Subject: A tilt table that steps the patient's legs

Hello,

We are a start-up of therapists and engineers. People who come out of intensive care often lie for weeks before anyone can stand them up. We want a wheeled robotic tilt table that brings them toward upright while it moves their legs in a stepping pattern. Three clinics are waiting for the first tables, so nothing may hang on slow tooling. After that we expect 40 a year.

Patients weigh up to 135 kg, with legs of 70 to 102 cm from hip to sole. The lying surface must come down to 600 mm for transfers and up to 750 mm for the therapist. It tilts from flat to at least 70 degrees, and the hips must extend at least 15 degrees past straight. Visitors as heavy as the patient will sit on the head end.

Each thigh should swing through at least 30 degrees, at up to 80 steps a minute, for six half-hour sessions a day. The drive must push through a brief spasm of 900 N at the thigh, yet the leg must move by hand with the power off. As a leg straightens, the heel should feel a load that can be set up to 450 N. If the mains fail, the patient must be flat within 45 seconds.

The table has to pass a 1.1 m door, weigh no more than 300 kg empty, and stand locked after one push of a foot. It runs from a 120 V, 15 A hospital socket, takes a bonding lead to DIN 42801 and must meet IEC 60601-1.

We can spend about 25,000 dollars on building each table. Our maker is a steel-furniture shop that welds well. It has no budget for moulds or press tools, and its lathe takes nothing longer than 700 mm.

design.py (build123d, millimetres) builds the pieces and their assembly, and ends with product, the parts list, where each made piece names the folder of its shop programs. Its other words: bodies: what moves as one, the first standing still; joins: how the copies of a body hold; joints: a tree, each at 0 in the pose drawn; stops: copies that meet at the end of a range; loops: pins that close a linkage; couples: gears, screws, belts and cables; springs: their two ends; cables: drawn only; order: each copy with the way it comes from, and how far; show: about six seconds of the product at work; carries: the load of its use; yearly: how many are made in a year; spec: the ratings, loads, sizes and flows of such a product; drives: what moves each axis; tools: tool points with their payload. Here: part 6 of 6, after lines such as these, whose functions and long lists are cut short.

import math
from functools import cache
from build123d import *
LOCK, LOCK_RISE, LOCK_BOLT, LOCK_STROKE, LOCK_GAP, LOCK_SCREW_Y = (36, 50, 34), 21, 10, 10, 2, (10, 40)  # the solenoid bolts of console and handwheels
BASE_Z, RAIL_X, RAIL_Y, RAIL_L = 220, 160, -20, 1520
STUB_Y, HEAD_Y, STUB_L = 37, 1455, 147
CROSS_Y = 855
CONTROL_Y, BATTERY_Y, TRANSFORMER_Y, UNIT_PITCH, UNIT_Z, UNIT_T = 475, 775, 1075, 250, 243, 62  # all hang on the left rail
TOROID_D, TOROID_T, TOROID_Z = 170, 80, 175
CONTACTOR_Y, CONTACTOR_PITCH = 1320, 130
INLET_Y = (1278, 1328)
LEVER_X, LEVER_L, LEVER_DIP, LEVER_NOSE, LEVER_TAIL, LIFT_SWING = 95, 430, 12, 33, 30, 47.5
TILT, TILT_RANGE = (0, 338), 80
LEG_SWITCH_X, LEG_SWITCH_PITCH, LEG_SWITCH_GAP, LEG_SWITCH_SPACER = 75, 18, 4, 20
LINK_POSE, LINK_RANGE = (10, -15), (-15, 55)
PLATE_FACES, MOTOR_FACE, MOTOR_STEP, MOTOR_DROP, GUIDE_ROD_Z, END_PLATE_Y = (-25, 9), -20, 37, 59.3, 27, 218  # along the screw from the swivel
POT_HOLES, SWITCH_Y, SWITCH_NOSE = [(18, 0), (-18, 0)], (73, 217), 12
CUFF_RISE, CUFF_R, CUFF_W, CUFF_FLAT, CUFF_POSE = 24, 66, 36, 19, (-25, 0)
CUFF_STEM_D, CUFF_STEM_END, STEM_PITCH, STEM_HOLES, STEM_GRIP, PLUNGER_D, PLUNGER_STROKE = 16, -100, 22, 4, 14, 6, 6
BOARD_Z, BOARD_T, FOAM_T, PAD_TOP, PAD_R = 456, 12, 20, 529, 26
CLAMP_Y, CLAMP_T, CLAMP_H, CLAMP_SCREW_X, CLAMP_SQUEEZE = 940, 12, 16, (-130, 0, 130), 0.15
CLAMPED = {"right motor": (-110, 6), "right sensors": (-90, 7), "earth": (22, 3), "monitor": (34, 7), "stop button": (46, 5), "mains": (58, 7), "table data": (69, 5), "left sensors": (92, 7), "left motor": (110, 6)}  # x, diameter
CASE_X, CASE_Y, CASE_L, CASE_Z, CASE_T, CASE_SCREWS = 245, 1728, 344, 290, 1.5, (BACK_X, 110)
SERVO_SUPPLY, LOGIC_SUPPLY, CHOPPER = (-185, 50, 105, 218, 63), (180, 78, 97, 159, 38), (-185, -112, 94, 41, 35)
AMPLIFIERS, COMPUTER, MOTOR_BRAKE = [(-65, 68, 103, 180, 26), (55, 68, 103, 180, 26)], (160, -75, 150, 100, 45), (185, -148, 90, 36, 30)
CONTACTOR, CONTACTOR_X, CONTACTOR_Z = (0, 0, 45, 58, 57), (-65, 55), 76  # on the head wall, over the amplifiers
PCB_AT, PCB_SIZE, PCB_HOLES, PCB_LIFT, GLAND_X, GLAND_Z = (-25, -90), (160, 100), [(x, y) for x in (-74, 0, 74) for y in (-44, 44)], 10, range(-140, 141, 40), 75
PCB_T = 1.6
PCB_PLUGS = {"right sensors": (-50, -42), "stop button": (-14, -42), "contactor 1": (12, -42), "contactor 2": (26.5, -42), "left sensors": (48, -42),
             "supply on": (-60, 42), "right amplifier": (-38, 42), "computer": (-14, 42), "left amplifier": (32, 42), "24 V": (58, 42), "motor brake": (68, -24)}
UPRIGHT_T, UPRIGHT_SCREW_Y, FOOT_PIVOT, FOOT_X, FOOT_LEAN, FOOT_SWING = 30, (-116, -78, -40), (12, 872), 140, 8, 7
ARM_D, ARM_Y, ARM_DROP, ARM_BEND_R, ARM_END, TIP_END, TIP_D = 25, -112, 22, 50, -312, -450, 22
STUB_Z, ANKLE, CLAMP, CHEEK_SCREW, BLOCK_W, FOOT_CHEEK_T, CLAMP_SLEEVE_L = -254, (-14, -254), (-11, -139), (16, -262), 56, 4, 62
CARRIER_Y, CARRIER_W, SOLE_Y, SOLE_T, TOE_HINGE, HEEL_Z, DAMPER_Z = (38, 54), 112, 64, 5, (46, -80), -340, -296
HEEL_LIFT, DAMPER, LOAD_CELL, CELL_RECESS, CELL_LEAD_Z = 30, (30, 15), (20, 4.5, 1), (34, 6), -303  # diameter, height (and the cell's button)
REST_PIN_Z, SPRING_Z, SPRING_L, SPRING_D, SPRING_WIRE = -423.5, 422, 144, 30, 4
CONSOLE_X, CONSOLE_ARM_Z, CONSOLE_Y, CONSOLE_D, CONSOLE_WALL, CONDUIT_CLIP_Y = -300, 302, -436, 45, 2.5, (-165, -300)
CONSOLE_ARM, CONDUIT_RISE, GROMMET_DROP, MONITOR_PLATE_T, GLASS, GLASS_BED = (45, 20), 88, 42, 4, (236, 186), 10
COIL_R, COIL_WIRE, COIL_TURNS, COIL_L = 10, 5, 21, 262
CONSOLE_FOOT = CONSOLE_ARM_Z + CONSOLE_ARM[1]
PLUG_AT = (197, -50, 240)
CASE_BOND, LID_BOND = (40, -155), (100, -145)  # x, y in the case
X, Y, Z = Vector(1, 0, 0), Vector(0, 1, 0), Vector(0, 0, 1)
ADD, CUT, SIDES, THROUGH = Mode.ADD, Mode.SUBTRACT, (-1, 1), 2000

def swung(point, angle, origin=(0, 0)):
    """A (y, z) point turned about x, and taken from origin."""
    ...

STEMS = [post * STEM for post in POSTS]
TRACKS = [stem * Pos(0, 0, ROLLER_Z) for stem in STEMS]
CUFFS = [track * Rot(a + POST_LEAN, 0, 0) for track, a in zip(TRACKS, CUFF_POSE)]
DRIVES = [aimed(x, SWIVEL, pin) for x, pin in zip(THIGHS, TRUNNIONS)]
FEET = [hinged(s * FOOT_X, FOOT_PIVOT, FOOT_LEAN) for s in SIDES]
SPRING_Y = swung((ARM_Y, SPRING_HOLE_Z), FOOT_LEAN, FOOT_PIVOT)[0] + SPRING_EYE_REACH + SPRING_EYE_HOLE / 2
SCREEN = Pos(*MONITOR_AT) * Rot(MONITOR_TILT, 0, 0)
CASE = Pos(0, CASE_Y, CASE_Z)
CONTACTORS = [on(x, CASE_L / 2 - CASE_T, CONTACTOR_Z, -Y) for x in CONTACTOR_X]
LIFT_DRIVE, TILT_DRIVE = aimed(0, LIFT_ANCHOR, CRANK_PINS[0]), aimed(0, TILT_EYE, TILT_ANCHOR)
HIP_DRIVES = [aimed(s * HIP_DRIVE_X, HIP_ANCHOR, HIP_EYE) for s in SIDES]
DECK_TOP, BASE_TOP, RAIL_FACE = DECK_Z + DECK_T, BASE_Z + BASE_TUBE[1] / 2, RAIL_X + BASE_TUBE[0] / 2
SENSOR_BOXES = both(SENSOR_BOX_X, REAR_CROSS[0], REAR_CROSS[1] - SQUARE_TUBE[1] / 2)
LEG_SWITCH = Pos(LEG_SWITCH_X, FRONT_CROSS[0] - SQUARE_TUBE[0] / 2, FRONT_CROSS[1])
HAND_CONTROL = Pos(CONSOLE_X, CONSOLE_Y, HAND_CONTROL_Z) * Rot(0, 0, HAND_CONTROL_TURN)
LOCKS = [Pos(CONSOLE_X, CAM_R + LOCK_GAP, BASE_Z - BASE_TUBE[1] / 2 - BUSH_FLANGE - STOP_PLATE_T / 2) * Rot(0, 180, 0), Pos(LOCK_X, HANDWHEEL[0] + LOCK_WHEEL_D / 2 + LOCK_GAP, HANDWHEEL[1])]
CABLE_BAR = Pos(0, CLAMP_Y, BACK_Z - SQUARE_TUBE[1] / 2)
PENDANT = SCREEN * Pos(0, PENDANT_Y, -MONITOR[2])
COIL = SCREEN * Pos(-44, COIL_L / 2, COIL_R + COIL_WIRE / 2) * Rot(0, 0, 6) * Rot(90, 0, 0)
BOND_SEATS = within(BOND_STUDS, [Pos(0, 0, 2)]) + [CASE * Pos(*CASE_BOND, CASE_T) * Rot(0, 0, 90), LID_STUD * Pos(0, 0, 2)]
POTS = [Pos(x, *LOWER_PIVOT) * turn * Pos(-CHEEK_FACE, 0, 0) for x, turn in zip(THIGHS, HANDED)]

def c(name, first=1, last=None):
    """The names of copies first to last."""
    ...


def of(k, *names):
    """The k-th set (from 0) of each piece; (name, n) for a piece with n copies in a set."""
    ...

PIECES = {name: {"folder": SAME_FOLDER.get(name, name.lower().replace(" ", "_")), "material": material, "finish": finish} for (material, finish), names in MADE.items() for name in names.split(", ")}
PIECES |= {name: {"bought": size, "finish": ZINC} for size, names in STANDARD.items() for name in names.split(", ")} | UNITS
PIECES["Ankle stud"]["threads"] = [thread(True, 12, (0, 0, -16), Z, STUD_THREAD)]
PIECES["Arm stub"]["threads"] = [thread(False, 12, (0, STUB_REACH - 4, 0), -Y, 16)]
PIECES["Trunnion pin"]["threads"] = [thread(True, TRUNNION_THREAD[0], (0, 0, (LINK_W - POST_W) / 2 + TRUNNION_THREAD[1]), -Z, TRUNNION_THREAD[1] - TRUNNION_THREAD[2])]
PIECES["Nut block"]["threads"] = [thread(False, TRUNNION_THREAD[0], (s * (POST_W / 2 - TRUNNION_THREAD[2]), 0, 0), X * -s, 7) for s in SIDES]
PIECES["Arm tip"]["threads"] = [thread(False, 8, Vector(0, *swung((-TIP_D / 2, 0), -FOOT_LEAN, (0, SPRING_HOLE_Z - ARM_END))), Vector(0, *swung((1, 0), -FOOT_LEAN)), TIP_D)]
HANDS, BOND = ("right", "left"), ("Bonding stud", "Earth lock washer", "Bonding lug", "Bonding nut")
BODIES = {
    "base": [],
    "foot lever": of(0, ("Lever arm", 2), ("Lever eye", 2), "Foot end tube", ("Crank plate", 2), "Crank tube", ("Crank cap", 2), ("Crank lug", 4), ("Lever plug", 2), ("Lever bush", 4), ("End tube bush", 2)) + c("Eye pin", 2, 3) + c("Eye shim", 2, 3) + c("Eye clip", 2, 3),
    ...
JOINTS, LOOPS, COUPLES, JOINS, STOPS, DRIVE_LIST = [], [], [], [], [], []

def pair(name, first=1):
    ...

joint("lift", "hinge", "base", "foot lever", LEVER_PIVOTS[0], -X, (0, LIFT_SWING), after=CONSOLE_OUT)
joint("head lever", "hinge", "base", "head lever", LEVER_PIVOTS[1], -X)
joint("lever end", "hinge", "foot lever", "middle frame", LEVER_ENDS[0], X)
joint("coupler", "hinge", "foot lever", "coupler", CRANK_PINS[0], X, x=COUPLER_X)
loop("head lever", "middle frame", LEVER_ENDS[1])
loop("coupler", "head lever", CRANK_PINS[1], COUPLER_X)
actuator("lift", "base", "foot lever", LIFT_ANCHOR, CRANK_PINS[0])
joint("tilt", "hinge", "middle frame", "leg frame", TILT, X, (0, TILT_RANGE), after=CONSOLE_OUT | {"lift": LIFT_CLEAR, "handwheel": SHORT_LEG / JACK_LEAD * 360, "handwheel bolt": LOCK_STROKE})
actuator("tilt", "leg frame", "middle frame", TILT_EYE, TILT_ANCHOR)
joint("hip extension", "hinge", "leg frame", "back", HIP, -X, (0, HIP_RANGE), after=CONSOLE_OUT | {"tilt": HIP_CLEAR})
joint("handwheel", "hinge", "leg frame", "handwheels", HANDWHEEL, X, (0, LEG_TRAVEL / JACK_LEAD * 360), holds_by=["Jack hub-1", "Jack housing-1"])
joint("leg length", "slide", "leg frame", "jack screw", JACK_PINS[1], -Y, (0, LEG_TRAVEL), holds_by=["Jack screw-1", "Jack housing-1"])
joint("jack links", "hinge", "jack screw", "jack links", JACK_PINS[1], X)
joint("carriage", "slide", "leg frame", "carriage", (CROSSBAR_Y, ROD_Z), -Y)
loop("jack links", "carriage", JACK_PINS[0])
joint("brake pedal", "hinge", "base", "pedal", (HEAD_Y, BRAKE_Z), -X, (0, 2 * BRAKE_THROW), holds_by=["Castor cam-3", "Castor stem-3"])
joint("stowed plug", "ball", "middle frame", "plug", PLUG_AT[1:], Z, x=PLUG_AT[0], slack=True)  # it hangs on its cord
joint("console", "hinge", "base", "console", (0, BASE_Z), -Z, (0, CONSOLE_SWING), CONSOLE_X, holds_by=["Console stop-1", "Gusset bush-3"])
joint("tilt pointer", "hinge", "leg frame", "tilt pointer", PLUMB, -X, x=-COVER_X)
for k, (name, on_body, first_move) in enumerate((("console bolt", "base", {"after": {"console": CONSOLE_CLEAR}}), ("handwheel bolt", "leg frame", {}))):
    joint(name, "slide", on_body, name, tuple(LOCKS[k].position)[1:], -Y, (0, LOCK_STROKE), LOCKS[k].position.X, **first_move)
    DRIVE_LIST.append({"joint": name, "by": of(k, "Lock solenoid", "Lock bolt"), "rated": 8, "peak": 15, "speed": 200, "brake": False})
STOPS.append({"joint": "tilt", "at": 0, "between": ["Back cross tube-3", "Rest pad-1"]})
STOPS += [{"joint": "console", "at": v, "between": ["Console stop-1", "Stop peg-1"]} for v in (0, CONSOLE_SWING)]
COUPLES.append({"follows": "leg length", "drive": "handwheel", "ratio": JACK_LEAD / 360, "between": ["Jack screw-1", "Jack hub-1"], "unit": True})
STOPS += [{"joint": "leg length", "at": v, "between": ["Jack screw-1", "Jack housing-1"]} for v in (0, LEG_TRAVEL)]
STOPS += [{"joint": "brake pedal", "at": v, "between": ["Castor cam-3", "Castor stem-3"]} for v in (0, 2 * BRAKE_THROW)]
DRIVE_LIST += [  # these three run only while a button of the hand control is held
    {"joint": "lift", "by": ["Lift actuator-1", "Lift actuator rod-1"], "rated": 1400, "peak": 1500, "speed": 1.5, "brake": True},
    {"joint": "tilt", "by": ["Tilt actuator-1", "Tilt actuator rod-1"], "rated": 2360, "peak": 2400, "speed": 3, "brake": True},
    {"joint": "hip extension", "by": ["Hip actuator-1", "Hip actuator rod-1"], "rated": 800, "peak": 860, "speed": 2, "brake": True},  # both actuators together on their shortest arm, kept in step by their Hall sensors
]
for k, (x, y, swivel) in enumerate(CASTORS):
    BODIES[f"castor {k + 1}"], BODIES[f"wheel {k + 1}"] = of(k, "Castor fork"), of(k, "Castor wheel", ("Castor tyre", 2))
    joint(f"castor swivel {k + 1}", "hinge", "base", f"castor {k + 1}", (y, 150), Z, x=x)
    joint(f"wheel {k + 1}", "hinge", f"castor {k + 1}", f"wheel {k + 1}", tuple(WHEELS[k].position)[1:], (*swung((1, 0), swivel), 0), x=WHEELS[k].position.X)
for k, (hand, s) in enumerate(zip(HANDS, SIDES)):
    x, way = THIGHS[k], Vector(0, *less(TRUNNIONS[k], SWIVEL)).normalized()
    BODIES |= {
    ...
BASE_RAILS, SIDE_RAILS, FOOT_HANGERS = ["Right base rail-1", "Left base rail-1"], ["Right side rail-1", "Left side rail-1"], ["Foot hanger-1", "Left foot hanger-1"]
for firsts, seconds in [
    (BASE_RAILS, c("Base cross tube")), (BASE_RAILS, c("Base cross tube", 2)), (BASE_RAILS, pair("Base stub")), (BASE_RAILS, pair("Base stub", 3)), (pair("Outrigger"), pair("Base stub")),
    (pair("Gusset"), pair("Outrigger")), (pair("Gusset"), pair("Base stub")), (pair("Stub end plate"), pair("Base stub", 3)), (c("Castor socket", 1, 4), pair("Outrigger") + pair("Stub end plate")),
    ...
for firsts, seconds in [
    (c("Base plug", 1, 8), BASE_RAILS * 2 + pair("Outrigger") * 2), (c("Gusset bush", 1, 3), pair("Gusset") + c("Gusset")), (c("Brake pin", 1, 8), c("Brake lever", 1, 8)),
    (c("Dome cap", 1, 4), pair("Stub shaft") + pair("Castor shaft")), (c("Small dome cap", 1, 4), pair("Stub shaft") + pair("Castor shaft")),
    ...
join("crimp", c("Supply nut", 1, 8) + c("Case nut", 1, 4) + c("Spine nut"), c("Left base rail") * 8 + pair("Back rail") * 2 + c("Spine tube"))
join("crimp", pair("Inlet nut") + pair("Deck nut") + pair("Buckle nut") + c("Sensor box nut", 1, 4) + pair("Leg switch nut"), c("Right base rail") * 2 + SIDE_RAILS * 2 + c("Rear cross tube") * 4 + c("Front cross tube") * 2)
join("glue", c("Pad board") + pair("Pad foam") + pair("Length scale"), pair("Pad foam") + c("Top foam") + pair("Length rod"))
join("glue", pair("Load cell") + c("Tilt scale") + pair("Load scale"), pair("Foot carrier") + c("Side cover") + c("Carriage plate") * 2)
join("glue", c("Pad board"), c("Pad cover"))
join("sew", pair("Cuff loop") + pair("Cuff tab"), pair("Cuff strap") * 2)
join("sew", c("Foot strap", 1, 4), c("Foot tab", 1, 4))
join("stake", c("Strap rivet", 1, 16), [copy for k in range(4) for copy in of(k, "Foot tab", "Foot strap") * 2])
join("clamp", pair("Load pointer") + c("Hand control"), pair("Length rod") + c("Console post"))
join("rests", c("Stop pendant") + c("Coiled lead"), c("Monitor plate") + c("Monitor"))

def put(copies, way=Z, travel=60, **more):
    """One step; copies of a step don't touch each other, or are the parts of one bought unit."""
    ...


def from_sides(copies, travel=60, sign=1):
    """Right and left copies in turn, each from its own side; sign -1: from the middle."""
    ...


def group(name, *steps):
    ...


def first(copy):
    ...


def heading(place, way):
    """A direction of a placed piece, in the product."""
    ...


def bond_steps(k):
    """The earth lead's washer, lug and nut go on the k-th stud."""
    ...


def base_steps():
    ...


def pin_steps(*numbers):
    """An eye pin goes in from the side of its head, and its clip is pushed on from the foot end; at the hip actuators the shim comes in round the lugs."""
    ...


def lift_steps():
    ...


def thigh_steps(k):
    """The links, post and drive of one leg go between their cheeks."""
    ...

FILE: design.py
def leg_frame_steps():
    """The rear beam is welded and reamed in line from both sides by itself, before the side rails cover its bores."""
    steps = group("rear beam", first("Rear cross tube-1"), put(pair("Rear lug") + c("Drive cheek", 1, 4), -Y), put("Spine tube-1"))
    for k, s in enumerate(SIDES):
        steps += group(f"{HANDS[k]} side rail", first(SIDE_RAILS[k]), put(of(k, "Hip boss"), X * s, 90))
        guides = pair(("Rod guide", "Floating guide")[k])
        steps += group(f"{HANDS[k]} rod", first(of(k, "Length rod")), put(of(k, "Length scale"), Z, 10), put(of(k, "Rod stop"), Y, 10), put(of(k, "Rod stop screw"), Y, 25), put(guides[1], -Y, 380), put(guides[0], -Y, 230),
                       put(of(k, "Load pointer"), -Y, 90), put(of(k, "Pointer screw"), Z, 20), put(of(k, "Pointer nut"), -Z, 10))
    steps += group("jack", first(["Jack housing-1", "Jack hub-1", "Jack screw-1"]), from_sides(pair("Jack link"), 10), put("Jack pin-2", -X, 30), put("Jack clip-2", -Y, 20))
    steps += group(
        "leg frame", first("@rear beam"), from_sides(["@right side rail", "@left side rail"]), put("Front cross tube-1", -Z), put(pair("Tilt lug"), -Y), from_sides(pair("Tilt eye"), 40, -1),
        put(c("Hip lug", 1, 4) + pair("Cover tab"), -Z), put(["Jack shelf-1", "Bonding stud-3"], Y), bond_steps(2), put(pair("Buckle nut") + c("Spine nut"), Z, 20), put(c("Sensor box nut", 1, 4), -Z, 15), from_sides(pair("Tilt bush") + pair("Cover standoff") + pair("Cross plug"), 20), from_sides(pair("Tilt bush", 3), 20, -1),
        from_sides(c("Cheek bush", 1, 12), 10, -1), put(["@right rod", "@left rod"], -Y, 560), put(c("Guide screw", 1, 4), -Z, 20), put(pair("Deck nut"), Z, 20), from_sides(pair("Shaft bush"), 20),
        thigh_steps(0), thigh_steps(1), put(pair("Sensor box"), -Z, 30), put(c("Sensor box screw", 1, 4), -Z, 30),
        put(pair("Leg switch nut"), -Y, 15), put(pair("Leg switch spacer"), -Y, 10), put("Leg switch-1", -Y, 10), put(pair("Leg switch screw"), -Y, 40),
        put("@jack"), put(c("Jack bolt", 1, 4), -Z, 25), put(of(1, "Lock solenoid", "Lock bolt")), put(pair("Lock screw", 3), -Z, 25),
        put("Lock wheel-1"), put("Cross shaft-1", -X, 700), put("Hub pin-1", Y, 30), put("Lock wheel pin-1", -Y, 50))
    steps += put(["Tilt actuator-1", "Tilt actuator rod-1"], Z, 200) + pin_steps(5) + put("@leg frame", Z, 300) + put(pair("Hanger shim", 5), -Y, 40) + from_sides(pair("Tilt axle"), 70, -1) + from_sides(pair("Tilt axle screw"), 35)
    return steps + from_sides(pair("Pivot cap", 5), 20, -1) + from_sides(pair("Cap screw", 5), 25, -1) + pin_steps(6)


def back_steps():
    steps = group("lid", first("Case lid-1"), put("Bonding stud-5", -Z, 15), bond_steps(5))
    steps += group("case", first("Electronics case-1"), put(c("Board standoff", 1, 6) + c("Case stud"), -Z, 15), put(pair("Lid nut"), Y, 10), put(pair("Lid nut", 3), -Y, 10), bond_steps(4),
                  put(of(0, "Servo supply", "Logic supply", "Brake chopper", ("Servo amplifier", 2), "Panel computer", "Motor brake relay", "Controller board"), Z, 150),
                  put(c("Unit screw", 1, 14), -Z, 15), put(c("Board screw", 1, 6), Z, 15), put(c("Gland", 1, 8), -Y, 15), put(c("Gland nut", 1, 8), Y, 15),
                  put(pair("Drive contactor"), Z, 90), put(c("Contactor screw", 1, 4), Y, 15), put("@lid", Z, 30), put(pair("Lid screw"), -Y, 15), put(pair("Lid screw", 3), Y, 15))
    steps += group("back frame", first("Back rail-1"), put(c("Torsion tube") + c("Cable bar") + c("Back cross tube", 1, 3), X), put("Back rail-2", X), from_sides(pair("Hip lever") + pair("Harness loop")), put("Head bracket-1", -Z), put("Bonding stud-4", -Y, 15), bond_steps(3),
                   from_sides(pair("Hip bush"), 15, -1), put(c("Case nut", 1, 4), -Z, 20), put(pair("Back plug"), Y, 20), put("@case", -Z, 150), put(c("Case screw", 1, 4), -Z, 20), put("Cable clamp-1", -Z, 20), put(c("Clamp washer", 1, 3), -Z, 10), put(c("Clamp screw", 1, 3), -Z, 30))
    steps += put("@back frame", Z, 350) + put(pair("Hip shim"), Z, 40) + from_sides(pair("Hip screw"), 50)
    for k, s in enumerate(SIDES):
        steps += group(f"{HANDS[k]} hip drive", first(of(k, "Hip horn")), put(of(k, "Hip stud"), X * -s, 15), put(of(k, "Hip actuator", "Hip actuator rod"), X * -s, 35), put(of(k, "Hip clip"), -Y, 20))
        steps += put(f"@{HANDS[k]} hip drive", -Z, 300) + pin_steps(7 + k)
    steps += from_sides(c("Horn sleeve", 1, 4), 25) + from_sides(c("Horn screw", 1, 4), 40) + from_sides(c("Horn nut", 1, 4), 15, -1)
    return steps + put(["Transformer-1", "Battery-1", "Control box-1", "Contactor box-1"], X, 20) + put(c("Supply screw", 1, 8), X, 25)

def cover_steps():
    steps = []
    for k, s in enumerate(SIDES):
        plumb = [put(c(name), -X, 15) for name in ("Plumb stud", "Tilt scale", "Plumb bush", "Tilt pointer", "Plumb nut") if s < 0]
        steps += group(f"{HANDS[k]} side cover", first(of(k, "Side cover")), put(of(k, "Cover rim"), X * -s), *plumb, put(of(k, ("Rim nut", 2)), -Z, 10)) + put(f"@{HANDS[k]} side cover", X * s, 100)
    steps += from_sides(pair("Cover screw"), 20) + group("deck", first("Deck-1"), put("Calf rest-1"), put(pair("Calf screw"), -Z, 20)) + put("@deck", Z, 200) + put(c("Deck washer", 1, 6), Z, 10) + put(pair("Deck screw") + c("Rim screw", 1, 4) + c("Spine screw") + pair("Buckle"), Z, 25)
    steps += put(pair("Buckle washer"), Z, 10) + put(pair("Buckle screw"), Z, 25)
    for k, s in enumerate(SIDES):
        up = heading(CUFFS[k], Z)
        steps += put([("Handwheel-1", "Folded handwheel-1")[k], *of(k, "Handwheel ring")], X * s)
        steps += group(f"{HANDS[k]} cuff", first(of(k, "Cuff bracket")), put(of(k, "Cuff band"), up), put(of(k, ("Band rivet", 2)), up, 15), put(of(k, ("Cuff ring", 2)), up), from_sides(of(k, ("Cuff rivet", 2)), 15),
                       [{"put": of(k, "Cuff strap"), "in_place": "threaded"}], put(of(k, "Cuff tab"), heading(CUFFS[k], Y)), put(of(k, "Cuff loop"), X * s, 20))
        stem = heading(STEMS[k], Z)
        steps += group(f"{HANDS[k]} stem", first(of(k, "Cuff track")), put(of(k, "Cuff stem"), -stem, 20), put(of(k, "Cuff peg", "Cuff roller"), X, 35), from_sides(of(k, ("Cuff felt", 2)), 10), put(f"@{HANDS[k]} cuff", stem), put(of(k, "Cuff pin"), -X, 45),
                       put(of(k, "Cuff clip"), heading(TRACKS[k], -Y), 15))
        steps += put(f"@{HANDS[k]} stem", stem, 120, aside={f"Plunger pin-{k + 1}": [-PLUNGER_STROKE, 0, 0]})
    steps += put(pair("Handwheel pin"), Y, 45)
    steps += group("pad", first("Pad board-1"), put(c("Tee nut", 1, 6), Z, 20), put("Pad foam-1"), put("Pad foam-2"), put("Top foam-1"), put("Pad cover-1", Z, 100))
    return steps + put("@pad", Z, 200) + put(c("Pad screw", 1, 6), -Z, 55) + put("Harness anchor-1", -Y, 20) + put(pair("Anchor screw"), -Y, 20)


def foot_steps(k):
    hand, s, along, up = HANDS[k], SIDES[k], heading(FEET[k], Y), heading(FEET[k], Z)
    steps = group(f"{hand} sole", first(of(k, "Heel cup")), put(of(k, ("Foot tab", 2)), along, 100), put(of(k, ("Foot strap", 2)), along, 100),
                  from_sides(of(k, ("Strap rivet", 8)), 15), put(of(k, "Sole"), -along, 20), put(of(k, ("Cup screw", 2)), along, 15), put(of(k, "Heel damper"), -along, 10), put(of(k, "Damper screw"), along, 20))
    steps += group(f"{hand} sleeve", first(of(k, "Arm sleeve")), put(of(2 * k, "Arm bush"), X * s, 20), put(of(2 * k + 1, "Arm bush"), X * -s, 20))
    return steps + group(
        f"{hand} foot", first(of(k, "Foot arm")), put(of(k, "Arm hub"), heading(FEET[k], Vector(0, *swung((1, 0), ARM_DROP))), 20), put(of(k, "Hub boss"), up, 20), put(of(k, "Arm stub"), along, 20),
        put(of(k, "Arm tip"), -up, 40), put(of(k, "Tip pin", "Rest pin"), X), put(of(k, "Ankle stud"), along, 25), put(of(k, "Stub set screw"), -X, 10), from_sides(of(k, "Foot block", "Foot jaw"), 40), put(of(k, "Jaw screw"), X, 55),
        from_sides(of(k, ("Foot cheek", 2)), 10), from_sides(of(k, ("Cheek screw", 2)), 15), put(of(k, "Clamp sleeve"), X * s, 10), put(of(k, "Ankle lever"), X * s, 140), put(of(k, "Ankle nut"), X * -s, 15),
        put(of(k, "Foot carrier"), along, 10), put(of(k, ("Carrier screw", 2), "Load cell"), along, 35), put(f"@{hand} sole", along, 40), from_sides(of(k, ("Toe screw", 2)), 20),
        put(of(k, "Ratchet strap"), X * s, 10), put(of(k, "Ratchet screw"), X * s, 25))


def carriage_steps():
    steps = foot_steps(0) + foot_steps(1) + group(
        "carriage", first("Carriage plate-1"), put("Crossbar-1", -Y), put(pair("Spring lug") + c("Jack lug"), -Z),
        put(pair("Arm buffer") + pair("Load scale") + c("Upright")), put(c("Buffer washer", 1, 4), Z, 10), put(c("Buffer screw", 1, 4), Z, 30), put(c("Upright screw", 1, 3), -Z, 35), put(["@right foot", "@left foot"], Z, 80), put("Foot pivot axle-1", X, 350), put("Axle set screw-1", Z, 25),
        from_sides(["@right sleeve", "@left sleeve"], 120), put(pair("Hub lever"), heading(FEET[0], Z), 20), from_sides(pair("Arm cap"), 10), from_sides(pair("Arm cap screw"), 25), put(pair("Spring eye"), Y, 30), put(pair("Load spring"), Z, 40))
    return steps + put("@carriage", -Y, 620) + put(pair("Rod screw"), -Y, 35) + [{"put": ["Jack pin-1"], "path": [[-30, 0, 0], [0, 0, -60], [0, -650, 0]]}] + put("Jack clip-1", -Y, 20)


def console_steps():
    normal = heading(SCREEN, Z)
    steps = group("console", first("Console arm-1"), put("Console pin-1", -Z), put("Console post-1"), put("Monitor plate-1", normal), put(pair("Conduit clip")), put(pair("Conduit screw"), Z, 40),
                  put("Grommet-1", -Y, 15), put(of(0, "Monitor", "Monitor glass", "Monitor gasket"), normal), put(c("Monitor screw", 1, 4), -normal, 15))
    steps += put("@console", Z, 105) + put("Console stop-1", -Z, 15) + put("Console disc spring-1", -Z, 10) + put("Console cap-1", -Z, 10) + put("Console screw-1", -Z, 25)
    return steps + put(of(0, "Stop pendant", "Stop collar", "Stop button"), normal, 120) + put("Coiled lead-1", normal, 30) + put("Hand control-1", heading(HAND_CONTROL, X), 35) + put("Mains plug-1", -Y, 30)


UPRIGHT_POSE = {"lift": LIFT_SWING, "tilt": TILT_RANGE, "tilt pointer": TILT_RANGE, "hip extension": 12}
STRAIGHT = {"thigh": LINK_RANGE[0], "cuff.slide": -30, "cuff.turn": 0, "footplate": 6, "heel": 0}
BENT = {"thigh": 42, "cuff.slide": 23, "cuff.turn": -38, "footplate": 0, "heel": HEEL_LIFT}


def stride(*legs):
    return {f"{hand} {name}": value - {"thigh": LINK_POSE[k], "cuff.turn": CUFF_POSE[k]}.get(name, 0) for k, (hand, leg) in enumerate(zip(HANDS, legs)) for name, value in leg.items()}


CABLES = []


def cable(d, finish, *runs):
    """Each run is a body and its points; a point may end in the way that the cable goes there."""
    rows = [(run[0], Vector(point[:3]), point[3:]) for run in runs for point in run[1:]]
    points, through = [row[1] for row in rows], []
    for (body, point, way), before, after in zip(rows, points[:1] + points, points[1:] + points[-1:]):
        way = way[0] if way else sum(((b - a).normalized() for a, b in ((before, point), (point, after)) if a != b), Vector())
        through.append([body, [round(v, 1) for v in point], [round(v, 3) for v in way.normalized()]])
    CABLES.append({"d": d, "finish": finish, "through": through})


def spot(place, x, y, z, way=None):
    """A cable's point on a placed piece."""
    return (*(place * Pos(x, y, z)).position, *([] if way is None else [heading(place, way)]))


def terminal(unit, x):
    return (unit[0] + x, unit[1] - unit[3] / 2 + 6, CASE_T + unit[4] - 12)


def plug(name, height=0):
    return (PCB_AT[0] + PCB_PLUGS[name][0], PCB_AT[1] + PCB_PLUGS[name][1], PCB_LIFT + PCB_T + height)


def into_case(k, end, top=105):
    """Along the back section, through the k-th gland and down onto a terminal."""
    x, wall = GLAND_X[k], -CASE_L / 2
    way = Vector(end[0] - x, end[1] - wall - 30).normalized()
    bow = [spot(CASE, end[0] - 28 * way.X, end[1] - 28 * way.Y, top, way)] if math.dist((x, wall), end[:2]) > 110 else []
    return ("back", (x, 1400, 398, Y), spot(CASE, x, wall - 28, GLAND_Z, Y), spot(CASE, x, wall + 10, GLAND_Z, Y), *bow, spot(CASE, *end, -Z))


def jumper(a, b, top, finish):
    """A lead between two terminals in the case."""
    way = Vector(b[0] - a[0], b[1] - a[1]).normalized()
    reach = min(22, math.dist(a[:2], b[:2]) / 2)
    bow = [spot(CASE, p[0] + s * reach * way.X, p[1] + s * reach * way.Y, top, way) for p, s in ((a, 1), (b, -1))]
    cable(3, finish, ("back", spot(CASE, *a, Z), *bow[:1 + (reach == 22)], spot(CASE, *b, -Z)))


def up_the_lever(k, start):
    """From the base, beside the left lever arm and over the tilt axis, with a loop of slack at each of the three pivots; the k-th lead of nine."""
    x, dy = 117 + 8 * (k % 3), -8 * (k // 3)
    return [("base", *start, (x, 350, 160 + dy), (x, 300, 100 + dy)), ("foot lever", (x, 220, 178 + dy), (x, 20, 150 + dy), (x, -50, 156 + dy / 2, -Y)),
            ("middle frame", (x, -76 + dy / 2, 182, Z), (x, -54, 204 - dy / 2, Y)), ("middle frame", (x, -22 + dy, 236, Z), (x, -16 + dy, 295), (x, -14 + dy, 340 - dy / 2)), ("leg frame", (x, 45, 338 - dy / 2, Y), (x, 130, 338 - dy / 2, Y))]


def backward(runs):
    return [(run[0], *[(*point[:3], *[-way for way in point[3:]]) for point in reversed(run[1:])]) for run in reversed(runs)]


def clamped(name):
    x, d = CLAMPED[name]
    return ("back", spot(CABLE_BAR, x, -22, -d / 2 - 0.5, Y), spot(CABLE_BAR, x, 14, d * (CLAMP_SQUEEZE - 1) / 2, Y))


def to_the_back(x, name):
    """Between the tilt actuator and the thigh drive, under the hip axis and through the cable clamp."""
    return [("leg frame", (x, 520, 330, Y), (x, 770, 330, Y)), clamped(name)]


def socket(y):
    """A lead's start under the control box."""
    return [(RAIL_FACE + 18, y, UNIT_Z - 100, -Z), (RAIL_X + 5, y - 15, 114)]


def under_the_rail(k):
    """The k-th of four leads from the contactor box toward the foot, past the transformer."""
    x, z = 150 + 8 * (k % 3), 104 + 9 * (k // 3)
    return [(RAIL_FACE + 12 + 9 * k, CONTACTOR_Y - 30, UNIT_Z - 100, -Z), (x + 15, CONTACTOR_Y - 75, z), (x, TRANSFORMER_Y + 90, z, -Y), (x, TRANSFORMER_Y - 70, z, -Y)]


def pole(k, x, way):
    """A terminal of the k-th drive contactor."""
    return spot(CASE * CONTACTORS[k], x, 6 - CONTACTOR[3] / 2, CONTACTOR[4] - 12, Z * way)


def lug(k, way=Y):
    """The barrel of the k-th frame's earth lug."""
    return spot(BOND_SEATS[k], 0, 22, 3.2, way)


# Between their points, the cables are tied to the frames and levers; the ties are left out
LEAD, GREY_LEAD, EARTH_LEAD = "black rubber", "#a9adad plastic", "#7f9a2c plastic"

# Mains: cord, switch box, transformer; its isolated side feeds the two supplies in the case and, through the contactor box, the control box
STOWED = [p for z, back, nose in ((785, 778, -137), (755, 715, -141), (690, None, -158)) for lean in [(785 - z) * 0.14] for p in (
    (-140, -62 + lean, z + 6, -X), (-166, -88 + lean, z + 3, -Y), (-140, -114 + lean, z - 3), (0, nose, z - 16, X), (140, -114 + lean, z - 2), (166, -88 + lean, z, Y), *([(140, -62 + lean, z - 3), (0, 3, back, -X)] if back else []))]
cable(6.5, LEAD, ("base", (-135, INLET_Y[0] - 14, 150, -Y), (-135, 900, 170, -Y), (-135, 260, 170, -Y), (-215, 120, 172), (-271, 85, 265)), ("leg frame", (-314, 44, 413), (-297, 87, 543)),
      ("carriage", (-253, 115, 660), (-190, 135, 750), (-85, 125, 785), (-48, 40, 792), (-85, -42, 792), *STOWED, (190, -35, 600), (252, -22, 430)), ("middle frame", (240, -32, 320)), ("plug", (*PLUG_AT, -Z)))
cable(7, LEAD, ("base", (-150, INLET_Y[0] - 14, 130, -Y), (-150, 1000, 162), (-115, CROSS_Y + 24, 166, X), (130, CROSS_Y + 24, 166, X), (160, 900, 164), (186, 945, 168), (200, TRANSFORMER_Y - TOROID_D / 2, TOROID_Z, Y)))
cable(7, LEAD, ("base", (228, TRANSFORMER_Y + 60, TOROID_Z - 60, Vector(0, 1, -1)), (228, 1240, 100), (228, CONTACTOR_Y - 10, UNIT_Z - 100, Z)))
cable(7, LEAD, ("base", *under_the_rail(0), (190, 880, 104), (205, 620, 110), (205, 560, UNIT_Z - 100, Z)))
cable(4, LEAD, ("base", (-135, INLET_Y[1] + 14, 172, Y), (-135, HEAD_Y - 30, 172), (-100, HEAD_Y, 174, X), (130, HEAD_Y, 174, X), (185, HEAD_Y - 50, 125), (195, CONTACTOR_Y + 35, UNIT_Z - 100, Z)))  # the mains switch's auxiliary contact
cable(7, LEAD, *up_the_lever(0, [(188, TRANSFORMER_Y - 60, TOROID_Z - 60, Vector(0, -1, -1)), (176, 900, 124), (166, 810, 152), (160, 600, 165), (135, 470, 168)]), *to_the_back(62, "mains"), into_case(4, terminal(SERVO_SUPPLY, -30), 112))

# Earth: from the mains box to a stud on each frame in turn; the case's stud takes the earth core of its mains lead
cable(3, EARTH_LEAD, ("base", (-124, INLET_Y[0] - 14, 160, -Y), (-142, 1000, 170), (-141, 915, 172), (-100, CROSS_Y + 34, 172, X), (110, CROSS_Y + 34, 172, X), lug(0, -Y)))
cable(3, EARTH_LEAD, *up_the_lever(6, [lug(0), (141, 880, 172), (158, 810, 172), (152, 600, 168), (130, 470, 160)])[:3], ("middle frame", (140, 15, 208, Y), (135, 62, 215), lug(1, -Y)))
cable(3, EARTH_LEAD, ("middle frame", lug(1), (120, 62, 245), (140, 37, 259, -Y), (125, 0, 265), (109, -16, 295), (109, -14, 340)), ("leg frame", (109, 45, 338, Y), (125, 95, 330), lug(2, -Y)))
cable(3, EARTH_LEAD, ("leg frame", lug(2), (130, 160, 322)), *to_the_back(42, "earth"), ("back", (60, 1470, 396, Y), lug(3, -Y)))
cable(3, EARTH_LEAD, ("back", lug(4), spot(CASE, 0, -150, 40, Z), spot(CASE, 40, -148, 112), lug(5, -Y)))

# Table drives: the battery through the contactor box to the control box; from there to the four actuators, the leg switch, both bolts and the computer
cable(7, LEAD, ("base", *under_the_rail(2), (200, 915, 108), (212, BATTERY_Y + 80, UNIT_Z - 100, Z)))
cable(7, LEAD, ("base", *under_the_rail(1), (205, 880, 98), (222, 630, 108), (222, 570, UNIT_Z - 100, Z)))
cable(4, LEAD, ("base", (RAIL_FACE + 8, 550, UNIT_Z - 100, -Z), (170, 590, 128), (164, 680, 166), (164, 800, 170, Y), (154, 858, 172), (120, CROSS_Y + 18, 175, -X), (-110, CROSS_Y + 18, 175, -X), (-156, 820, 174, -Y), (-156, 200, 174, -Y), (-215, 150, 160), (-280, 145, 170), spot(LOCKS[0], 0, LOCK[1], 0, -Y)))
cable(6, LEAD, ("base", (RAIL_FACE + 18, 535, UNIT_Z - 100, -Z), (193, 575, 116), (186, 700, 134)), ("lift case", spot(LIFT_DRIVE, 140, 66, 0, -X)))
cable(5, LEAD, *up_the_lever(3, socket(400)), ("leg frame", (90, 400, 352), (72, 580, 355)), ("tilt case", spot(TILT_DRIVE, 38, 70, -14, -X)))
cable(5, LEAD, *up_the_lever(4, socket(425)), ("leg frame", (60, 280, 356), (-130, 400, 345)), ("right hip case", spot(HIP_DRIVES[0], 23, 70, 10, -X)))
cable(5, LEAD, *up_the_lever(5, socket(450)), ("leg frame", (155, 390, 340)), ("left hip case", spot(HIP_DRIVES[1], -23, 70, 10, X)))
cable(4, LEAD, *up_the_lever(7, socket(375))[:4], ("leg frame", (118, 30, 356), spot(LEG_SWITCH, 15, -7 - LEG_SWITCH_SPACER, 15, -X)))
cable(4, LEAD, ("leg frame", spot(LEG_SWITCH, -15, -7 - LEG_SWITCH_SPACER, 15, -X), (-80, 40, 384), (-104, 75, 395, Y), (-104, 125, 384), (-104, 225, 388), (-88, 248, 398), spot(LOCKS[1], 0, LOCK[1], 0, -Y)))
cable(5, LEAD, *up_the_lever(1, socket(500)), *to_the_back(70, "table data"), into_case(5, terminal(COMPUTER, -20), 88))

# Console: the monitor's cable and the leads of stop button and hand control run down the post and through the corrugated conduit.
# From the last clip to its tie on the leg frame the conduit hangs free in two bights: 740 long, of which the raised table and the swung console take 620
CONDUIT = [("console", (CONSOLE_X, CONSOLE_Y + 24, CONSOLE_FOOT + CONDUIT_RISE, Vector(0, 1, -0.5)), *[(CONSOLE_X, y, CONSOLE_FOOT + 22, Y) for y in reversed(CONDUIT_CLIP_Y)], (-276, -80, 328)),
           ("middle frame", (-170, -45, 228), (-78, -8, 194, X), (-20, -35, 240), (-8, -54, 318, Z)), ("leg frame", (5, -55, 378), (45, -35, 398), (66, 0, 358), (56, 50, 332, Y), (58, 120, 332, Y))]
cable(21, LEAD, *CONDUIT)
cable(7, LEAD, ("console", spot(SCREEN, 55, -83, -45, -Y), (-264, -550, 980), (-296, -515, 964), (-304, -462, 968, Y), (-304, -434, 938, -Z), (-304, -440, 446, -Z)), *CONDUIT, *to_the_back(46, "monitor"), into_case(2, terminal(COMPUTER, -40), 96))
cable(5, GREY_LEAD, ("console", spot(PENDANT, -23, 0, 30, -X), (-343, -312, 1108), spot(COIL, COIL_R, 0, 0)))
STOP_LEAD = ("console", spot(COIL, COIL_R, 0, COIL_L), (-303, -601, 1005), (-290, -588, 921), (-282, -540, 860), (-271, -462, 853), (-280, -415, 846), (-312, -396, 900), (-300, -375, 985), (-235, -330, 1020), (-195, -305, 1078),
             (-190, -338, 1120), (-180, -420, 1085), (-205, -530, 1045), (-223, -584, 1018), (-240, -570, 970), (-262, -525, 955), (-295, -464, 966, Y), (-295, -434, 938, -Z), (-295, -440, 446, -Z))
cable(5, GREY_LEAD, STOP_LEAD, *CONDUIT, *to_the_back(54, "stop button"), into_case(3, plug("stop button")))
cable(4, GREY_LEAD, STOP_LEAD, *CONDUIT, ("leg frame", (95, 172, 330, X)),
      *backward(up_the_lever(8, [*under_the_rail(3), (150, 820, 130), (150, 600, 140), (135, 470, 145)])))  # the cores of the stop button's third and fourth contacts branch off under the deck
CURLS = [(-352 + 84 * n / 16, *swung((0, -8), 90 * n, (-538, 986 - 20 * n / 16)), Vector(0.4, *swung((1, 0), 90 * n))) for n in range(17)]  # the hand control's coiled lead, stowed in the monitor's socket bay
cable(4, LEAD, ("console", spot(HAND_CONTROL, CONSOLE_D / 2 + 15, 0, 40, Z), (-256, -440, 998), (-250, -490, 976), (-256, -524, 960)), *backward([("console", *CURLS)]),
      ("console", (-362, -552, 980), (-366, -530, 976), (-335, -495, 970), (-300, -464, 972, Y), (-300, -430, 938, -Z), (-300, -432, 446, -Z)), *CONDUIT, ("leg frame", (95, 165, 338, X)), *backward(up_the_lever(2, socket(475))))

# Legs: each motor has its own cable; the sensors meet in the leg's sensor box
for k, (hand, s) in enumerate(zip(HANDS, SIDES)):
    drive, box, body = DRIVES[k], SENSOR_BOXES[k], f"{hand} drive"
    cable(6, LEAD, (body, spot(drive, -s * 20, 35, -MOTOR_DROP, X * -s)), ("leg frame", (s * 70, 650, 250), (s * 70, 740, 292), (s * 86, 815, 348)), clamped(f"{hand} motor"), into_case(7 * k, terminal(AMPLIFIERS[k], s * 30)))
    cable(7, LEAD, ("leg frame", spot(box, s * 8, 15, -11, Y)), clamped(f"{hand} sensors"), into_case(1 + 5 * k, plug(f"{hand} sensors")))
    cable(4, LEAD, (body, spot(drive, -s * 15, 60, -MOTOR_DROP - 12, X * -s)), ("leg frame", (s * 58, 690, 262), (s * 38, 755, 310), spot(box, -s * 8, 0, -22, Z)))
    for n, y in enumerate(SWITCH_Y):
        rail = [spot(drive, 0, y - 20, 41.5, -Y), *([spot(drive, 8, 140, 42, -Y), spot(drive, 8, 40, 43, -Y)] if n else [])]
        cable(3, LEAD, (body, *rail, spot(drive, -s * 16, 26 - 4 * n, 45, X * -s), spot(drive, -s * 40, 28 - 4 * n, 46)), ("leg frame", (s * (68 - 6 * n), 630, 358), spot(box, s * (4 - 8 * n), -15, -11, Y)))
    cable(3, LEAD, ("leg frame", spot(POTS[k], -5, 0, -14, -Z), (s * 78, 722, 358), spot(box, s * 14, -15, -11, Y)))
    heel, arm = ([spot(FEET[k], -s * x, y, z) for x, y, z in row] for row in (((0, 26, CELL_LEAD_Z), (16, -10, CELL_LEAD_Z - 2), (22, -55, CELL_LEAD_Z + 12)), ((17, -84, STUB_Z - 8), (11, -98, ARM_END), (11, -98, -345))))
    bight = [(s * 94, -66, 476), (s * 62, -62, 453), (s * 58, -15, 444.5, Y)]  # hangs free from the tie on the arm's tip to the one on the carriage plate, across the arm's swing
    cable(3, LEAD, (f"{hand} carrier", spot(FEET[k], 0, CARRIER_Y[1] - CELL_RECESS[1] - LOAD_CELL[1], CELL_LEAD_Z, -Y), *heel), (f"{hand} foot", *arm), ("carriage", *bight, (s * 70, 160, 444.5, Y)),
          ("leg frame", (s * 75, 330, 432), (s * 120, 375, 420), (s * 172, 330, 405), (s * 130, 230, 385), (s * 50, 300, 385), (s * 42, 700, 392), spot(box, -s * 14, -15, -11, Y)))
    cable(3, LEAD, ("back", pole(1, 6 + 6 * k, 1), spot(CASE, 55 + 6 * k, 60, 62), spot(CASE, *terminal(AMPLIFIERS[k], -s * 30)[:2], 60), spot(CASE, *terminal(AMPLIFIERS[k], -s * 30), -Z)))
    cable(3, LEAD, ("back", pole(k, 0, 1), spot(CASE, CONTACTOR_X[k], 70, 66), spot(CASE, *plug(f"contactor {k + 1}")[:2], 60), spot(CASE, *plug(f"contactor {k + 1}"), -Z)))
    jumper(terminal(AMPLIFIERS[k], -s * 12), terminal(SERVO_SUPPLY, 10 - 10 * k), 98 + 8 * k, LEAD)  # the return of the 48 V
    jumper(plug(f"{hand} amplifier"), terminal(AMPLIFIERS[k], 0), 50, LEAD)
    jumper(terminal(AMPLIFIERS[k], s * 38), terminal(MOTOR_BRAKE, s * 20), 92 + 6 * k, LEAD)

# The 48 V pass through both contactors in turn; the chopper stays with the amplifiers
cable(3, LEAD, ("back", spot(CASE, *terminal(SERVO_SUPPLY, 20), Z), spot(CASE, -130, -40, 86), spot(CASE, -85, 60, 60), pole(0, -12, -1)))
cable(3, LEAD, ("back", pole(0, 12, 1), spot(CASE, -5, 92, 54, X), pole(1, -12, -1)))
for ends in ((terminal(SERVO_SUPPLY, -20), terminal(LOGIC_SUPPLY, 30), 112), (terminal(AMPLIFIERS[0], 20), terminal(CHOPPER, 0), 80), (terminal(SERVO_SUPPLY, 40), plug("supply on"), 74),
             (terminal(LOGIC_SUPPLY, 0), terminal(COMPUTER, 40), 70), (terminal(LOGIC_SUPPLY, -25), plug("24 V"), 62), (plug("computer"), terminal(COMPUTER, 0), 76), (plug("motor brake"), terminal(MOTOR_BRAKE, -34), 58)):
    jumper(*ends, LEAD)
jumper(terminal(SERVO_SUPPLY, -40), (CASE_BOND[0] - 17, CASE_BOND[1], CASE_T + 5.7), 48, EARTH_LEAD)

product = {
    "name": "Robotic rehabilitation tilt table",
    "yearly": 40,
    "pieces": PIECES,
    "bodies": BODIES,
    "joins": JOINS,

    "joints": JOINTS,
    "stops": STOPS,
    "loops": LOOPS,
    "couples": COUPLES,
    "drives": DRIVE_LIST,
    "springs": [{"copy": f"Load spring-{k + 1}", "from": [f"{hand} foot", [s * FOOT_X, SPRING_Y, SPRING_Z]], "to": ["carriage", [s * FOOT_X, SPRING_Y + SPRING_L, SPRING_Z]]} for k, (hand, s) in enumerate(zip(HANDS, SIDES))],
    "tools": [*[{"on": f"Cuff band-{k + 1}", "at": list((cuff * Pos(0, 0, CUFF_RISE)).position), "payload_kg": 15} for k, cuff in enumerate(CUFFS)], {"on": "Pad board-1", "at": [0, 1060, PAD_TOP], "payload_kg": 105}],  # together a patient of 135 kg
    "carries": [  # lying or sitting; upright on the soles; and upright, hanging in a harness that is bought for each patient
        {"on": ["Pad board-1"], "newtons": 1350}, {"on": pair("Sole"), "newtons": 1350, "way": [0, -1, 0]}, {"on": ["Harness anchor-1"], "newtons": 1350, "way": [0, -1, 0]}],
    # Rails
    #   120 V 10 A: plug, cord, mains box (switch, fuses, filter), isolating transformer 1000 VA; from there to both supplies and, through the contactor box, to the control box. Tilting while stepping takes 650 VA
    #   24 V 15 A, control box: lift actuator (8 A), tilt actuator (8 A), two hip actuators (4 A each), one axis at a time; a lead to each, with its Hall sensor's cores, and to the hand control, the leg switch and the two bolts (0.2 A each, with their position switches)
    #   24 V 0.4 A, coil supply in the contactor box: it takes the isolated mains ahead of the contactors and feeds their two coils (0.1 A each), so they close on a flat battery too.
    #     When the mains fail the battery feeds the coils through a diode, until a cut-off opens at 21 V
    #   24 V 2.9 Ah, battery: charged by the control box, it takes over when the mains fail. The hand control's flat button closes the hip and lowers the tilt on it,
    #     only while both of its contacts are held, and never against the stop button or the mains switch; as a last resort a 6 mm key winds the tilt actuator down
    #   48 V 21 A, servo supply: through two drive contactors (25 A) in series to two amplifiers (70 V, 10 A, 20 A peak) and the brake chopper, and back by a 1.5 mm2 lead from each amplifier; each thigh motor (3.2 A, 17 A peak, which is 7 A on the rail at a standstill) on its amplifier by a 1.5 mm2 motor cable
    #   24 V 4 A, logic supply: computer (1 A), monitor (0.8 A, through the console cable), controller board (0.5 A), which makes 5 V 0.2 A for the sensors and feeds the drive contactors' coils and the motor brake relay
    #   earth: a lead of 2.5 mm2 from the mains box to a stud on the base, the middle frame, the leg frame and the back frame; the case and its lid each have their own stud
    # Inputs on the controller board
    #   encoder, potentiometer, two limit switches and heel load cell of each leg: own leads to the leg's sensor box, then its sensor cable; the encoder passes on to the amplifier
    #   stop button, contacts 1 and 2: each feeds the coil of one drive contactor, so either cuts the 48 V; the microcontroller reads both contacts and both mirror contacts, and restarts only on a reset at the screen
    #   computer: RS-232
    # Stop of the table's drives
    #   stop button, contacts 3 and 4: each feeds one coil in the contactor box, behind the mains switch's auxiliary contact. Either contactor cuts both the mains and the battery from the control box,
    #     and the actuators' brakes hold; their mirror contacts keep one from closing again if the other has welded
    # Tilt angle: by the pointer on the side cover, and on the screen, which has lift, tilt and hip from the control box by the table data lead
    "cables": CABLES,
    "order": base_steps() + lift_steps() + leg_frame_steps() + back_steps() + cover_steps() + carriage_steps() + console_steps(),
    "show": [
        {"move": {"console": 80, "handwheel": 13500} | stride(*[{"plunger": PLUNGER_STROKE}] * 2), "seconds": 0.7},
        {"move": {"console bolt": LOCK_STROKE, "handwheel bolt": LOCK_STROKE} | stride(*[{"stem": 2 * STEM_PITCH}] * 2), "seconds": 0.3},
        {"move": {"lift": LIFT_SWING} | stride(*[{"plunger": 0}] * 2), "seconds": 0.9},
        {"move": UPRIGHT_POSE | {"hip extension": 0} | stride(BENT, STRAIGHT), "seconds": 1.5},
        *[{"move": UPRIGHT_POSE | stride(*legs), "seconds": 1} for legs in ((STRAIGHT, BENT), (BENT, STRAIGHT), (STRAIGHT, BENT))],
    ],
    "spec": {
        "grams": 225000,
        "volts": 120, "watts": 650,
        "loads": [{"on": "Pad board-1", "newtons": 1350, "way": [0, 0, -1], "at": [0, 1900, BOARD_Z + BOARD_T]}],  # the patient sits on the head end
    },
}
